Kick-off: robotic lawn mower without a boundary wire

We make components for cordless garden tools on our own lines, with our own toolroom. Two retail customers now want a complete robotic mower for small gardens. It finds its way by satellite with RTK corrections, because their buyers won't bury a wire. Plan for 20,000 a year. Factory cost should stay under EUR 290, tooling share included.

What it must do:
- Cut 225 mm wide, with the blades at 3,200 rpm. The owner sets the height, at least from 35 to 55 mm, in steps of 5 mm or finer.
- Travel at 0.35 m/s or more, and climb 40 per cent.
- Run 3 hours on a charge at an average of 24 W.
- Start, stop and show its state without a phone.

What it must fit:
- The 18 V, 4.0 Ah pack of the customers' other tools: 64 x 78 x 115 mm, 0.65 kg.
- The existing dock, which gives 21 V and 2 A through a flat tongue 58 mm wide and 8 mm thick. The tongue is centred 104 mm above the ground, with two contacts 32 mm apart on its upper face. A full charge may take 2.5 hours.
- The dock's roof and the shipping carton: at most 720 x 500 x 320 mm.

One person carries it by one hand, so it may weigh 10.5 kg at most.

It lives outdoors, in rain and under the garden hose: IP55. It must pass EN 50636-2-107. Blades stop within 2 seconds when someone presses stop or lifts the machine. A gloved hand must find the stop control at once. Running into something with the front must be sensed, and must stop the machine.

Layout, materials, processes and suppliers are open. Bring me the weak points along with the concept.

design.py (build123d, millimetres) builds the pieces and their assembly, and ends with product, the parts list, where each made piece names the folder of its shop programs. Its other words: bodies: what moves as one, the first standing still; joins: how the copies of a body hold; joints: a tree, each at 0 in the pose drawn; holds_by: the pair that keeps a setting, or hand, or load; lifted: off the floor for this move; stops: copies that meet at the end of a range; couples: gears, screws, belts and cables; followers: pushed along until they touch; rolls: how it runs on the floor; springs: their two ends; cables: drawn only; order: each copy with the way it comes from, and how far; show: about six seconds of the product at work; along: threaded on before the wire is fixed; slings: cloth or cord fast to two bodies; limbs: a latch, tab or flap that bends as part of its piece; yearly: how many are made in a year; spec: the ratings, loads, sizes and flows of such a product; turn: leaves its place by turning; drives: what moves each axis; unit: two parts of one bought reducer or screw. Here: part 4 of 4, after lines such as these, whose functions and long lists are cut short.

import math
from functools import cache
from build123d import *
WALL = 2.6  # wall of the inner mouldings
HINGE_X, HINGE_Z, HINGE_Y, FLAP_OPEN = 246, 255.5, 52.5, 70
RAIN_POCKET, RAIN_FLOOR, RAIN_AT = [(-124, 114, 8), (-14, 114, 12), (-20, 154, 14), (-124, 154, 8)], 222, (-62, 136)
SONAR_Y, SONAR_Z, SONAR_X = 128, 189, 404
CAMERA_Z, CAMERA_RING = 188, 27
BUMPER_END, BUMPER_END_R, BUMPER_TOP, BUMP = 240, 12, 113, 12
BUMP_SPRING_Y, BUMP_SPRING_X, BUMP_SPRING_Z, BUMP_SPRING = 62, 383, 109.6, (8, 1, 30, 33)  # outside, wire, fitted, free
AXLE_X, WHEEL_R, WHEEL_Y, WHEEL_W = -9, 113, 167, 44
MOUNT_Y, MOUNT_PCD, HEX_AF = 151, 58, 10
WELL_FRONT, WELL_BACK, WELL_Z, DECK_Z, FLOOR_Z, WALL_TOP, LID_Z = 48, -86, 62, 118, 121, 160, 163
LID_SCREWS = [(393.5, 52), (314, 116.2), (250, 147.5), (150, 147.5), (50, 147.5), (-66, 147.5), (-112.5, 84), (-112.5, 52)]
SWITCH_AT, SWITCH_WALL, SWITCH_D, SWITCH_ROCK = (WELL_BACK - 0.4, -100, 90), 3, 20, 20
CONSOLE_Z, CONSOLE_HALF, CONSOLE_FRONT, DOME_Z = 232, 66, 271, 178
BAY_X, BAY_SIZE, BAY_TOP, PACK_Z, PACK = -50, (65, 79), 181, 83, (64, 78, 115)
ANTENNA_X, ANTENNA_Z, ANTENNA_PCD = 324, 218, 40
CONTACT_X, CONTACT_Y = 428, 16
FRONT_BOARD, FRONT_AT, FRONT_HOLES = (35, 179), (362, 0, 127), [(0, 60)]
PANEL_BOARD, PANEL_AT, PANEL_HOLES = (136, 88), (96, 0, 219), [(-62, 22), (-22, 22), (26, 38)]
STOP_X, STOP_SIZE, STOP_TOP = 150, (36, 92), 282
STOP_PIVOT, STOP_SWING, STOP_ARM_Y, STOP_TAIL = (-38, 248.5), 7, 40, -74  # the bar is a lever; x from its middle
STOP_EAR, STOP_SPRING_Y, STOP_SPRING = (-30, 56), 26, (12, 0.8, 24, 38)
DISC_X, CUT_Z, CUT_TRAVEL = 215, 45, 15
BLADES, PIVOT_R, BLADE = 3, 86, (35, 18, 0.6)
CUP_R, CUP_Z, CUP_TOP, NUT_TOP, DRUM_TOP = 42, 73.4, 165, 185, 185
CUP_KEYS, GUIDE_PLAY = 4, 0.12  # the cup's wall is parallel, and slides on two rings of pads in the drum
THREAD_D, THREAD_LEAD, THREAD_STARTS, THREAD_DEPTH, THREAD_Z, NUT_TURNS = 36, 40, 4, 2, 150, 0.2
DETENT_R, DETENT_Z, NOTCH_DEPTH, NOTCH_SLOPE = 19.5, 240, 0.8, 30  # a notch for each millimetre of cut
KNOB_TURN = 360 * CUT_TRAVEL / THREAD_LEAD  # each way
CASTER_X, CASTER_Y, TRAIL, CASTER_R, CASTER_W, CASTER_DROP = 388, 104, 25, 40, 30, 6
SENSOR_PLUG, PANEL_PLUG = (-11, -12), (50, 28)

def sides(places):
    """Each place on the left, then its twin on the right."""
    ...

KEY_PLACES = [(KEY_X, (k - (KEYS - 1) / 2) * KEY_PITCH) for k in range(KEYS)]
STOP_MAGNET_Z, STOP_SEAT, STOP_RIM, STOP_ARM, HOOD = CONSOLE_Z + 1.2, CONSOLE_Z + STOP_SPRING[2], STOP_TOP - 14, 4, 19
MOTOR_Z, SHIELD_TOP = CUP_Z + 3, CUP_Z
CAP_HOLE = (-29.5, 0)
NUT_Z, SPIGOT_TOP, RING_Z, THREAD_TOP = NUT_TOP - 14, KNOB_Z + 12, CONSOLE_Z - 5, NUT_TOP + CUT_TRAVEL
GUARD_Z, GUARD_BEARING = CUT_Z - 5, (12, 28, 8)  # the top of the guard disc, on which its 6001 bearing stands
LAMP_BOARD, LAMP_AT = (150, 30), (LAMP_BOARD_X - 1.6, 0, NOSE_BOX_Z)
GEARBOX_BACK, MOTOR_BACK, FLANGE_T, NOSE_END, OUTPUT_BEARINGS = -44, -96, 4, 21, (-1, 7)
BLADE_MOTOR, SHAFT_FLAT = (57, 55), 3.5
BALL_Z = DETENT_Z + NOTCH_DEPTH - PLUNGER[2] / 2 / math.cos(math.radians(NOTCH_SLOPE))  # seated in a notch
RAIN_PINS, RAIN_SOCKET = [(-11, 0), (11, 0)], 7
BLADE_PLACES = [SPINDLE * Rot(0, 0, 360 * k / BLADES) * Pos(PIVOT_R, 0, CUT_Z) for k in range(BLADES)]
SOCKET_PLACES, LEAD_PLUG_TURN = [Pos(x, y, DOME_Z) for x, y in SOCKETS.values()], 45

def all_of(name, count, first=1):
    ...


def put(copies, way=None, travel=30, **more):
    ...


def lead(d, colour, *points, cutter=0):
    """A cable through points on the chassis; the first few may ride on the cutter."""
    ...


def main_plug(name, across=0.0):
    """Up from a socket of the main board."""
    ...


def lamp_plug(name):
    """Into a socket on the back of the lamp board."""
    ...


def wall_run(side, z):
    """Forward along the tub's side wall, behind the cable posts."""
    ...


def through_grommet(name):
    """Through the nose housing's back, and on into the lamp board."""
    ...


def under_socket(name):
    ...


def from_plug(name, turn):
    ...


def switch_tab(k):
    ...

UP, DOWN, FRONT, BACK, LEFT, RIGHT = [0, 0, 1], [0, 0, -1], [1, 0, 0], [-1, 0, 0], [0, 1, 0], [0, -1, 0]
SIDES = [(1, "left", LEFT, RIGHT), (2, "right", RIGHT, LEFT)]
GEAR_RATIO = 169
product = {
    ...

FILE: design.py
    "joints": [
        *[joint for (k, side, out, _), y in zip(SIDES, (1, -1)) for joint in (
            {"name": f"{side} wheel", "type": "hinge", "on": "chassis", "moves": f"{side} wheel", "at": [AXLE_X, y * MOUNT_Y, WHEEL_R], "axis": LEFT},
            {"name": f"{side} rotor", "type": "hinge", "on": "chassis", "moves": f"{side} rotor", "at": [AXLE_X, y * (MOUNT_Y + GEARBOX_BACK), WHEEL_R],
             "axis": LEFT},
            {"name": f"{side} caster", "type": "turn-slide", "on": "chassis", "moves": f"{side} caster", "at": [CASTER_X, y * CASTER_Y, DECK_Z], "axis": DOWN,
             "range": {"slide": [0, CASTER_DROP], "turn": [-180, 180]}, "lifted": True, "holds_by": "load"},
            {"name": f"{side} caster wheel", "type": "hinge", "on": f"{side} caster", "moves": f"{side} caster wheel",
             "at": [CASTER_X + TRAIL, y * CASTER_Y, CASTER_R], "axis": LEFT})],
        {"name": "height knob", "type": "hinge", "on": "chassis", "moves": "knob", "at": [DISC_X, 0, RING_Z], "axis": UP, "range": [-KNOB_TURN, KNOB_TURN],
         "holds_by": ["Detent ball-1", "Height knob-1"]},
        {"name": "detent", "type": "slide", "on": "chassis", "moves": "detent", "at": [DISC_X - DETENT_R, 0, BALL_Z], "axis": UP, "range": [-NOTCH_DEPTH, 0]},
        {"name": "cut height", "type": "slide", "on": "chassis", "moves": "cutter", "at": [DISC_X, 0, FLOOR_Z], "axis": UP, "range": [-CUT_TRAVEL, CUT_TRAVEL]},
        {"name": "blade disc", "type": "hinge", "on": "cutter", "moves": "disc", "at": [DISC_X, 0, MOTOR_Z], "axis": UP},
        {"name": "guard disc", "type": "hinge", "on": "disc", "moves": "guard", "at": [DISC_X, 0, GUARD_Z + GUARD_BEARING[2] / 2], "axis": UP},
        *[{"name": f"blade {k}", "type": "hinge", "on": "disc", "moves": f"blade {k}", "at": list(place.position), "axis": UP}
          for k, place in enumerate(BLADE_PLACES, 1)],
        {"name": "bumper", "type": "slide", "on": "chassis", "moves": "bumper", "at": [BUMP_SPRING_X, 0, BUMPER_TOP], "axis": BACK, "range": [0, BUMP]},
        {"name": "stop button", "type": "hinge", "on": "chassis", "moves": "stop", "at": [STOP_X + STOP_PIVOT[0], 0, STOP_PIVOT[1]], "axis": LEFT,
         "range": [0, STOP_SWING]},
        {"name": "main switch", "type": "hinge", "on": "chassis", "moves": "rocker", "at": list(SWITCH_AT), "axis": RIGHT, "range": [0, SWITCH_ROCK],
         "holds_by": ["Switch rocker-1", "Main switch-1"]},
        {"name": "top flap", "type": "hinge", "on": "chassis", "moves": "flap", "at": [HINGE_X, 0, HINGE_Z], "axis": LEFT, "range": [0, FLAP_OPEN],
         "holds_by": "hand"},
    ],
    "stops": [
        {"joint": "cut height", "at": -CUT_TRAVEL, "between": ["Motor cup-1", "Drum-1"]},
        {"joint": "cut height", "at": CUT_TRAVEL, "between": ["Cup cap-1", "Height screw-1"]},
        {"joint": "bumper", "at": 0, "between": ["Bumper-1", "Tub-1"]}, {"joint": "bumper", "at": BUMP, "between": ["Bumper-1", "Tub-1"]},
        *[{"joint": "stop button", "at": end, "between": ["Stop button-1", "Lid-1"]} for end in (0, STOP_SWING)],
        *[{"joint": "main switch", "at": end, "between": ["Switch rocker-1", "Main switch-1"]} for end in (0, SWITCH_ROCK)],
        {"joint": "top flap", "at": 0, "between": ["Top flap-1", "Lid-1"]}, {"joint": "top flap", "at": FLAP_OPEN, "between": ["Top flap-1", "Lid-1"]},
        *[stop for k, side, _, _ in SIDES for stop in ({"joint": f"{side} caster.slide", "at": 0, "between": [f"Caster fork-{k}", f"Caster bush-{2 * k}"]},
                                                       {"joint": f"{side} caster.slide", "at": CASTER_DROP,
                                                        "between": [f"Lift magnet-{k}", f"Caster bush-{2 * k - 1}"]})],
    ],
    "couples": [
        {"follows": "cut height", "drive": "height knob", "ratio": -THREAD_LEAD / 360, "between": ["Cup cap-1", "Height screw-1"], "starts": THREAD_STARTS},
        *[{"follows": f"{side} rotor", "drive": f"{side} wheel", "ratio": GEAR_RATIO, "between": [f"Sun pinion-{k}", f"Output shaft-{k}"], "unit": True}
          for k, side, _, _ in SIDES],
    ],
    "followers": [{"joint": "detent", "between": ["Detent ball-1", "Height knob-1"], "toward": 1}],
    "drives": [
        *[{"joint": f"{side} wheel", "by": [f"Wheel motor-{k}", f"Wheel rotor-{k}"], "rated": 3.5, "peak": 4.5, "speed": 210} for k, side, _, _ in SIDES],
        {"joint": "blade disc", "by": ["Blade motor-1", "Blade rotor-1"], "rated": 0.15, "peak": 0.25, "speed": 19200},
    ],
    "rolls": {"along": FRONT, "wheels": [[f"{side} wheel", f"Tyre-{k}"] for k, side, _, _ in SIDES] + [[f"{side} caster wheel", f"Caster wheel-{k}"]
        for k, side, _, _ in SIDES]},
    "limbs": [{"name": f"key {k}", "of": "Keypad-1", "box": [[x - 7, y - 7, PANEL_AT[2] + 6], [x + 7, y + 7, CONSOLE_Z + 3]], "at": [x - 8, y, CONSOLE_Z - WALL],
               "axis": LEFT, "range": [0, 7]}
              for k, (x, y) in enumerate(KEY_PLACES, 1)],
    "slings": [["Bellows-1", "chassis", "cutter"]],
    "springs": [
        *[{"copy": f"Bumper spring-{k}", "from": ["chassis", [x, y, BUMP_SPRING_Z]], "to": ["bumper", [x + BUMP_SPRING[2], y, BUMP_SPRING_Z]]}
          for k, (x, y) in enumerate(sides([(BUMP_SPRING_X, BUMP_SPRING_Y)]), 1)],
        *[{"copy": f"Stop spring-{k}", "from": ["chassis", [x, y, CONSOLE_Z]], "to": ["stop", [x, y, STOP_SEAT]]}
          for k, (x, y) in enumerate(sides([(STOP_X, STOP_SPRING_Y)]), 1)],
    ],
    # Rails: VBAT 18 V (21 V full), 8 A peak, from the pack through the main switch and the main board's 10 A fuse; 5 V, 2 A, from its step-down converter;
    # 3.3 V, 0.6 A, and 12 V, 0.1 A for the gate drivers, from its regulators. Nose and GNSS receiver each have a switch in their 5 V, off at rest.
    # Dock: 21 V, 2 A, from the two contacts through a fuse, a shunt and a switch that is off at rest to VBAT; the controller shuts it only between 5 and 45 C.
    # Wheel motors, 1.5 A each, and blade motor, 4 A: one three-phase bridge each, by a lead to a 3-pin plug and the Hall encoder's 5-pin plug;
    # the blade motor's thermistor has a 2-pin plug.
    # Stop button: two magnets, south pole down, each with a Hall sensor and a comparator of its own on the panel board; panel lead, with keys and display.
    # Lift: the casters' magnets, south pole down, each with a Hall sensor and a comparator on the sensor board; sensor lead.
    # A stop line, both lift lines, a lost magnet or lead, or a reset of the controller clears two latches; either shorts all three motors and so brakes them.
    # They stay cleared until the controller arms them again, which it does after the start keys.
    # Bump: two linear Hall sensors on the sensor board, read by the controller. Camera, lamps and ultrasonic sensors: lamp board and nose harness.
    # GNSS receiver: serial lead, 5 V. Rain sensor: two-core lead to an analogue input.
    # The lid's five leads have loops, so that they are plugged with the lid held 150 mm up; the body's two are plugged into the lid from outside.
    # The charge lead's two cores part in front of the tub. The nose's leads get their inner plugs after they are threaded.
    "cables": [
        lead(2.4, "red", (BAY_X + 15, -4, PACK_Z - 4), (BAY_X + 38, -4, PACK_Z - 4), (-2, -24, 78), (-16, -78, 80), *switch_tab(1)),
        lead(2.4, "red", *reversed(switch_tab(0)), (-30, -92, 89), (2, -58, 86), (12, -14, 98), (16, -4, 123), (20, -4, 149), (31, -4, 154),
             *reversed(main_plug("battery", -4))),
        *[lead(2.4, colour, (BAY_X + 15, y, PACK_Z - 4), (BAY_X + 42, y, PACK_Z - 2), (14, y, 110), (20, y, 149), (31, y, 154), *reversed(main_plug("battery", y)))
          for colour, y in (("yellow", 0), ("black", 4))],
        *[lead(4.5, "black", *[(AXLE_X + 8, y * (MOUNT_Y + MOTOR_BACK - back), WHEEL_R + 6) for back in (0, 3)], (0, y * 34, 134), (8, y * 41, 158),
               (27, y * 58, 164), *reversed(main_plug(f"{side} wheel"))) for side, y in (("left", 1), ("right", -1))],
        lead(4.5, "black", (DISC_X - 22, 0, MOTOR_Z + BLADE_MOTOR[1]), (DISC_X - 23, 0, 138), (DISC_X + CAP_HOLE[0], 0, CUP_TOP - 6),
             (DISC_X + CAP_HOLE[0], 0, CUP_TOP + 14), (160, 0, 206), (135, 0, 178), *reversed(main_plug("blade")), cutter=4),
        lead(3.5, "grey", *main_plug("sensors"), (152, -68, 158), (154, -116, 137), *wall_run(-1, 126), (326, -80, 130), (334, -50, 146), (342, -20, 153),
             *[(FRONT_AT[0] + SENSOR_PLUG[0], SENSOR_PLUG[1], FRONT_AT[2] + z) for z in (12, 2)]),
        lead(3, "black", *main_plug("charge"), (150, -92, 160), (200, -108, 160), (250, -105, 156), (261, -84, 156), (240, -71, 156), (189, -84, 151),
             (178, -100, 142), (195, -114, 135), (262, -104, 134), (318, -76, 143), (346, -65, 142), *under_socket("charge")),
        lead(4.5, "black", *from_plug("charge", LEAD_PLUG_TURN), (392, -24, 197), (403, -8, 181), (404, -2, 166), (400, 0, 152)),
        *[lead(2, colour, (400, y, 152), (399, 4 * y, 143), (CONTACT_X - 15, CONTACT_Y * y, 130), (CONTACT_X - 13, CONTACT_Y * y, DECK_Z - 0.5),
               (CONTACT_X - 6, CONTACT_Y * y, DECK_Z - 1.4))
          for colour, y in (("red", 1), ("black", -1))],
        lead(4, "grey", *main_plug("nose"), (151, 78, 162), (208, 83, 159), (217, 105, 160), (203, 121, 162), (120, 122, 166), (39, 122, 165), (8, 109, 145),
             (-12, 90, 140), *under_socket("nose")),
        lead(4.5, "grey", *from_plug("nose", 0), (60, 88, 190), (150, 112, 184), (250, 104, 184), (330, 72, 186), (380, 36, 196), (408, 28, 197),
             *through_grommet("harness")),
        *[lead(2.4, "black", (SONAR_X - 18.6, y * SONAR_Y, SONAR_Z), (SONAR_X - 25, y * SONAR_Y, SONAR_Z), (368, y * 112, 191), (392, y * 76, 188),
               *through_grommet(f"{side} sonar")) for side, y in (("left", 1), ("right", -1))],
        lead(2, "white", (LAMP_AT[0] - 10, -13, CAMERA_Z + 9), (LAMP_AT[0] - 10.5, -16, CAMERA_Z + 9), (LAMP_AT[0] - 12.5, -28, CAMERA_Z + 10),
             *lamp_plug("camera")),
        lead(4, "black", (ANTENNA_X, 0, ANTENNA_Z), (ANTENNA_X, 0, 196), (338, 18, 168), (344, 52, 160), (318, 74, 160), (262, 72, 166), (200, 66, 168), (152, 52, 164),
             *reversed(main_plug("antenna"))),
        lead(4, "grey", *[(PANEL_AT[0] + PANEL_PLUG[0], PANEL_PLUG[1], PANEL_AT[2] - z) for z in (0.5, 12)], (128, 14, 189), (70, -24, 192), (36, -12, 190),
             (38, 26, 184), (70, 56, 168), (94, 83, 162), *reversed(main_plug("panel"))),
        lead(3, "black", *main_plug("rain"), (88, 104, 158), (118, 93, 158), (126, 74, 164), (106, 63, 169), (60, 84, 170), (10, 104, 168), (-26, 104, 150),
             (-48, 89, 142), *under_socket("rain")),
        lead(4.5, "black", *from_plug("rain", LEAD_PLUG_TURN), (-10, 112, 192), (73, 99, 193), (83, 118, 192), (75, 136, 190), (-20, 130, 186), (-53, 134, 191),
             *[(*RAIN_AT, RAIN_FLOOR - RAIN_SOCKET - down) for down in (6, 0)]),
    ],
    "order": [
        put("Tub-1"),
        put(["Caster bush-1", "Caster bush-3"], UP), put(["Caster bush-2", "Caster bush-4"], DOWN),
        put("Handle-1", DOWN, 70), put(all_of("Handle screw", 4), DOWN, 60),
        {"group": "main switch", "steps": [put(["Main switch-1", "Switch rocker-1"]), put("Switch O-ring-1", FRONT)]},
        put("@main switch", BACK, 60),
        put("Bellows-1", UP, 100), put("Drum-1", UP, 70), put(all_of("Drum screw", 8), UP),
        {"group": "cutting unit", "steps": [
            put("Motor cup-1"), put(all_of("Motor sleeve", 4), DOWN), put("Spindle seal-1", UP, 110), put(["Blade motor-1", "Blade rotor-1"], UP, 140),
            put(all_of("Sealing washer", 4), DOWN), put(all_of("Motor screw, thread lock", 4), DOWN),
            put("Cup cap-1", UP), put(all_of("Cap screw", CUP_KEYS), UP)]},
        put("@cutting unit", UP, 150),
        {"group": "height screw", "steps": [put("Height screw-1"), put("Knob O-ring-1", UP)]},
        put("@height screw", UP, 40, lead=THREAD_LEAD, at=[DISC_X, 0, NUT_Z]),
        *[step for k, side, out, inward in SIDES for step in (
            {"group": f"{side} output", "steps": [
                put(f"Output shaft-{k}"), *[put([f"Output bearing outer ring-{n}", f"Output bearing inner ring-{n}"], out, 50) for n in (2 * k - 1, 2 * k)]]},
            {"group": f"{side} gearmotor", "steps": [
                put([f"Gearbox-{k}", f"Sun pinion-{k}"]), put(f"@{side} output", out, 50), put(f"Output retaining ring-{k}", out), put(f"Output seal-{k}", out),
                put([f"Wheel motor-{k}", f"Wheel rotor-{k}"], inward), put(f"Mount O-ring-{k}", inward, 110)]},
            put(f"@{side} gearmotor", out, 110), put(all_of("Mount screw", 4, 4 * k - 3), out),
            {"group": f"{side} caster wheel", "steps": [
                put(f"Caster wheel-{k}"), put([f"Caster bearing outer ring-{2 * k}", f"Caster bearing inner ring-{2 * k}"], RIGHT),
                put(f"Caster distance tube-{k}", LEFT), put([f"Caster bearing outer ring-{2 * k - 1}", f"Caster bearing inner ring-{2 * k - 1}"], LEFT)]},
            {"group": f"{side} caster", "steps": [
                put(f"Caster fork-{k}"), put(f"Caster stem-{k}", DOWN, 70), put(f"@{side} caster wheel", DOWN, 60),
                put(all_of("Caster spacer", 2, 2 * k - 1), DOWN, 50),
                put(f"Caster axle-{k}", RIGHT, 60), put(f"Axle clip-{k}", BACK, 15)]},
            put(f"@{side} caster", DOWN, 70), put(f"Lift magnet-{k}", UP), put(f"Stem clip-{k}", BACK, 15))],
        put("Battery terminal-1", UP, 100), put(all_of("Terminal screw", 2), UP, 100),
        put(all_of("Charge contact", 2), DOWN), put(all_of("Contact screw", 2), DOWN),
        put(["Main board-1", "Sensor board-1"], UP, 70), put(all_of("Main board screw", 8) + all_of("Sensor board screw", 2), UP, 50),
        {"group": "stop unit", "steps": [
            put("Stop button-1"), put(all_of("Stop magnet", 2), UP), put("Stop housing-1", UP, 60), put("Stop pin-1", LEFT), put("Stop pin-2", RIGHT)]},
        {"group": "detent", "steps": [put(["Detent-1", "Detent ball-1"])]},
        *[{"group": f"socket {k}", "steps": [put(socket), put(f"Socket O-ring-{k}", UP)]} for k, socket in enumerate(["Nose socket-1", *all_of("Lead socket", 2)], 1)],
        {"group": "panel", "steps": [put("Panel board-1"), put("Display-1", UP)]},
        {"group": "lid", "steps": [
            put("Lid-1"), put(all_of("Hatch insert", 4) + all_of("Catch magnet", 2) + ["Breather vent-1", "Display window-1", "Antenna O-ring-1"], UP),
            put("@detent", UP), *[put(f"@socket {k}", DOWN, 45) for k in (1, 2, 3)], put(all_of("Socket nut", 3), UP),
            put("GNSS antenna-1", UP), put(all_of("Antenna screw", 3), DOWN, 70), put("Keypad-1", DOWN, 80), put("@panel", DOWN, 80),
            put(all_of("Panel board screw", 6), DOWN, 80),
            put(all_of("Stop spring", 2), UP), put("@stop unit", UP), put(all_of("Stop housing screw", 2), UP, 60), put("Lid seal-1", DOWN)]},
        put("@lid", UP, 100), put(all_of("Lid screw", 2 * len(LID_SCREWS)), UP),
        put(["Nose plug-1", *all_of("Lead plug", 2)], UP, 60),
        put("Height knob-1", UP), put("Knob screw-1", UP),
        put("Battery-1", UP, 130),
        {"group": "hatch", "steps": [put("Battery hatch-1"), put(["Hatch gasket-1", "Battery pad-1"], DOWN)]},
        put("@hatch", UP), put(all_of("Hatch screw", 4), UP),
        {"group": "flap", "steps": [put("Top flap-1"), put(all_of("Flap magnet", 2), DOWN)]},
        put("@flap", UP, 80), put("Hinge pin-1", LEFT), put("Hinge pin-2", RIGHT),
        {"group": "nose housing", "steps": [put("Nose housing-1"), put(["Harness grommet-1", *all_of("Sonar grommet", 2), "Breather vent-2"], BACK)]},
        {"group": "fascia", "steps": [
            put("Fascia-1"), put(all_of("Lamp window", 2) + ["Camera window-1"], FRONT), put("Lamp board-1", BACK, 100), put("Camera-1", BACK, 110),
            put(all_of("Lamp board screw", 4), BACK), put("@nose housing", BACK, 120)]},
        {"group": "sonar 1", "steps": [put("Sonar sleeve-1"), put("Ultrasonic sensor-1", FRONT)]},
        {"group": "sonar 2", "steps": [put("Sonar sleeve-2"), put("Ultrasonic sensor-2", FRONT)]},
        {"group": "trim", "steps": [put("Nose trim-1"), put("@sonar 1", BACK, 40), put("@sonar 2", BACK, 40)]},
        {"group": "shell", "steps": [put("Shell-1"), put("Rain sensor-1", UP, 50), put(all_of("Rain sensor screw", 2), DOWN)]},
        {"group": "body", "steps": [
            put("Skirt-1"), put(["Left badge-1", "Right badge-1"], UP, 80), put("@fascia", FRONT, 150), put("@trim", FRONT, 130), put(all_of("Nose screw", 4), BACK),
            put("@shell", UP, 100), put(all_of("Shell screw", 6), DOWN, 100)]},
        put("@body", UP, 250), put(all_of("Body screw", 8), DOWN, 90),
        {"group": "bumper", "steps": [put("Bumper-1"), put("Comb-1", DOWN, 90), put(all_of("Comb screw", 6), DOWN),
            put(all_of("Bumper magnet", 2) + all_of("Bumper spring", 2), UP)]},
        put("@bumper", path=[[0, 0, -12], [280, 0, 0]]), put(all_of("Guide washer", 4), DOWN, 70), put(all_of("Guide screw", 4), DOWN, 80),
        put("Blade hub-1", DOWN), put("Hub set screw, thread lock-1", FRONT, 24), put("Blade shield-1", DOWN, 60), put(all_of("Shield screw", 6), DOWN, 45),
        {"group": "carrier", "steps": [put("Blade carrier-1"), put(all_of("Blade insert", BLADES) + all_of("Carrier sleeve", 3), DOWN)]},
        put("@carrier", DOWN, 40), put(all_of("Carrier screw, thread lock", 3), DOWN, 40), put(all_of("Blade", BLADES), DOWN),
        put(all_of("Blade screw, thread lock", BLADES), DOWN),
        {"group": "guard", "steps": [
            put("Guard hub-1"), put(["Guard bearing outer ring-1", "Guard bearing inner ring-1"], DOWN), put("Guard disc-1", DOWN), put(all_of("Guard screw", 3), DOWN)]},
        put("@guard", DOWN), put("Hub washer-1", DOWN), put("Hub screw, thread lock-1", DOWN),
        *[step for k, side, out, _ in SIDES for step in (
            {"group": f"{side} wheel", "steps": [put(f"Wheel-{k}"), put(f"Tyre-{k}", out, 60), put(f"Wheel sleeve-{k}", out)]},
            put(f"@{side} wheel", out, 70), put(f"Wheel washer-{k}", out), put(f"Wheel screw, thread lock-{k}", out, 40), put(f"Wheel cover-{k}", out),
            put(f"Wheel accent-{k}", out))],
    ],
    "show": [
        {"move": {"top flap": FLAP_OPEN}, "seconds": 0.8},
        {"move": {"height knob": KNOB_TURN}, "seconds": 1},
        {"move": {"top flap": 0, "left caster.turn": 180, "right caster.turn": -180}, "seconds": 0.8},
        {"move": {"roll": 700, "blade disc": 2160, "guard disc": -2160}, "seconds": 2.4, "steady": True},
        {"move": {"bumper": BUMP, "blade disc": 2430, "guard disc": -2430}, "seconds": 0.3},
        {"move": {"bumper": 0, "roll": 550, "blade disc": 2880, "guard disc": -2880}, "seconds": 0.7},
        {"move": {"stop button": STOP_SWING}, "seconds": 0.3},
    ],
    "spec": {"size": [643, 454, 282], "grams": 8600, "volts": 18, "watts": 24, "run_hours": 3, "ip": 55, "use": "outdoor, wet", "rpm": 3200},
}
